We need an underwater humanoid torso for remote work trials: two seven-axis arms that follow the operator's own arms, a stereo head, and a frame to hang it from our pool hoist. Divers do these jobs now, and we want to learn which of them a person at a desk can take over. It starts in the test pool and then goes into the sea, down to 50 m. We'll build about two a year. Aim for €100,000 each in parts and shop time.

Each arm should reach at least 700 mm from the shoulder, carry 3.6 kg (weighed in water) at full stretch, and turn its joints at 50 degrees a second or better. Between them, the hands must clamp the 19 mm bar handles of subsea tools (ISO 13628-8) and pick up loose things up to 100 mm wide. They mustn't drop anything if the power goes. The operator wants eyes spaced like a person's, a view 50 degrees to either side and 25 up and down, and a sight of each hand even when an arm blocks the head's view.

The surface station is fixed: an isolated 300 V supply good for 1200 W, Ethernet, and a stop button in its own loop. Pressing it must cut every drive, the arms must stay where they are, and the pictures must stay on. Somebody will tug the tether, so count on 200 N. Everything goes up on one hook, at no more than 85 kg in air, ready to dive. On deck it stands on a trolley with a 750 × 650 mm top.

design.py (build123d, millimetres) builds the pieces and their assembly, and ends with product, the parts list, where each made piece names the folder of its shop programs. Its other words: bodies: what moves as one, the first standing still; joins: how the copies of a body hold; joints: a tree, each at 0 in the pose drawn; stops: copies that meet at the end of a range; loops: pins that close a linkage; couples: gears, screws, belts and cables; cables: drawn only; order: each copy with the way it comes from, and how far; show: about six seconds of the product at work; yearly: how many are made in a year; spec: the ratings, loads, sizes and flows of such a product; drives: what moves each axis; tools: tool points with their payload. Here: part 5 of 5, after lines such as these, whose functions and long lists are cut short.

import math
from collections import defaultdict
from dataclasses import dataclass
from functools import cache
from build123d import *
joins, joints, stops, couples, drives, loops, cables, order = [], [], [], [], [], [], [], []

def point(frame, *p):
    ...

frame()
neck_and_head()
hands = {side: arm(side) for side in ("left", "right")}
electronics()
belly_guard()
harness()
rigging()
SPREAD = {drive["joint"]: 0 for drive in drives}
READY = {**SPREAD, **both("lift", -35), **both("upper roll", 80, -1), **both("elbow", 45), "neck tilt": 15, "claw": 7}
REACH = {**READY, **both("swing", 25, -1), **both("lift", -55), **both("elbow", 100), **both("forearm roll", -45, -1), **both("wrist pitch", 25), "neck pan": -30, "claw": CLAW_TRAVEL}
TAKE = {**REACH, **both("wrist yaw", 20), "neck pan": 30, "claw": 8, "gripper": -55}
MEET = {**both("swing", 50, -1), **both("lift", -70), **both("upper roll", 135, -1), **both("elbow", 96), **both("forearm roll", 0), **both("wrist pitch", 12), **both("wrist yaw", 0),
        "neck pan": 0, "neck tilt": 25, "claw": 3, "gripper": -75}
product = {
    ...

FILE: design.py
    "tools": [{"on": "Palm-1", "at": point(hands["left"], 263, 0, 0), "payload_kg": 3.6}, {"on": "Gripper top-1", "at": point(hands["right"], 150, 0, -4), "payload_kg": 3.6}],
    # Rails. 300 V 4 A comes from the isolated surface supply, whose insulation monitor trips it, down the tether's power line, through the 6 A input fuse, to the converter,
    #   which gives 24 V 50 A to the fuse board. The line's earth core has its own screw in the housing's lid, and a wire on to a screw in the foot, beside the converter;
    #   the foot's bare threads carry it to the frame. A bonding core in the trunk, with a lug under a screw of each brake, joins every barrel to the frame and the anodes
    #   24 V control, fused 3 A: computer, stop loop, precharge relay and contactor coil. The computer's switch feeds the four cameras with 48 V 0.3 A over their Ethernet cables.
    #   24 V drives, behind the contactor: each arm fused 15 A, the neck 7.5 A. The controller holds an arm to 12 A.
    #   Each driver board has its own 7 A fuse behind J1, whose four supply contacts so carry 4 A each at peak, and a 0.5 A fuse for its brake's plug.
    #   3.3 V 0.2 A, made on each driver board: its controller, clock, encoder, Hall sensors and CAN. It shuts off under 17 V.
    # Drives. Each of the 18 motors has its own driver board, with a bridge for 8 A peak (motors: 8 A on swing and lift, 7 to 7.7 A on the other joints, 3 A in the hands).
    #   The trunk (2 x 1.5 mm2 and a CAN pair) runs from the housing to a compensator, then inside the oil hoses through swing, lift, upper roll, elbow,
    #   forearm roll, wrist pitch and wrist yaw to the claw, or by a thin cable between potted penetrators to the gripper's dry can;
    #   the left trunk cable also carries the neck's branch, through pan to tilt. The trunk (red) passes each joint from port to port; a tap of 2 x 0.5 mm2 a pole feeds the board's J1.
    #   At each hose tail its cores have keyed in-line plugs, one behind the other: an XT30 (15 A, 10.2 x 5.2) and a three-way one for CAN and bonding. They lie in the hose's mouth
    #   The two boards at the ends of each CAN line (claw and neck tilt; gripper, with the computer's port) have their 120 ohms bridged in.
    #   Motor: blue lead to J2. Hall sensors and thermistor: grey lead to J3. Brake (16 joints and both hands, 0.2 A each): black lead to J4, switched by Q1.
    #   Output encoder (18): U3 on the board, over its magnet. The claw's counts the screw's turns from the open stop.
    # Cameras. Two in the head and one in each pod, by their yellow cables to the computer, which talks to the master device over the tether's data line.
    # Sensors. The leak probes of housing and head (grey leads) and the compensators' level switches (two cores of the trunk cables) go to the computer's inputs.
    # Stop. The button at the surface lies in the tether's stop loop, which feeds the precharge relay and the contactor's coil. Opened, it cuts all drives, and the relay
    #   drains their rail through 3.3 ohms, so that no falling arm keeps its boards alive: the brakes close. Closed again, the same resistor charges the rail before the contactor pulls in.
    #   Computer and cameras stay on. A resettable fuse (0.5 A) lies in line with that resistor, and trips within a second on a shorted branch or a welded contactor.
    #   The computer's watchdog relay lies in the loop too: it opens it if the boards have not answered 0.5 s after closing, on a leak, and when the computer or the data line fails.
    "cables": cables,
    "order": order,
    "show": [{"move": move, "seconds": seconds} for move, seconds in ((READY, 1.4), (REACH, 1.4), (TAKE, 1), (MEET, 1.2), (SPREAD, 2))],
    "spec": {
        "grams": 70000,
        "volts": 300,
        "watts": 1200,
        "ip": 68,
        "loads": [{"on": "Palm-1", "newtons": 36, "way": [0, 0, -1]}, {"on": "Gripper top-1", "newtons": 36, "way": [0, 0, -1]}, {"in": "Pitch housing-2", "bar": 0.2},
                  {"on": "Can lid-1", "newtons": 7700, "way": [0, 0, -1]}, {"on": "Window-1", "newtons": 630, "way": [0, 1, 0]}],  # 50 m of water on the dry housings
    },
}
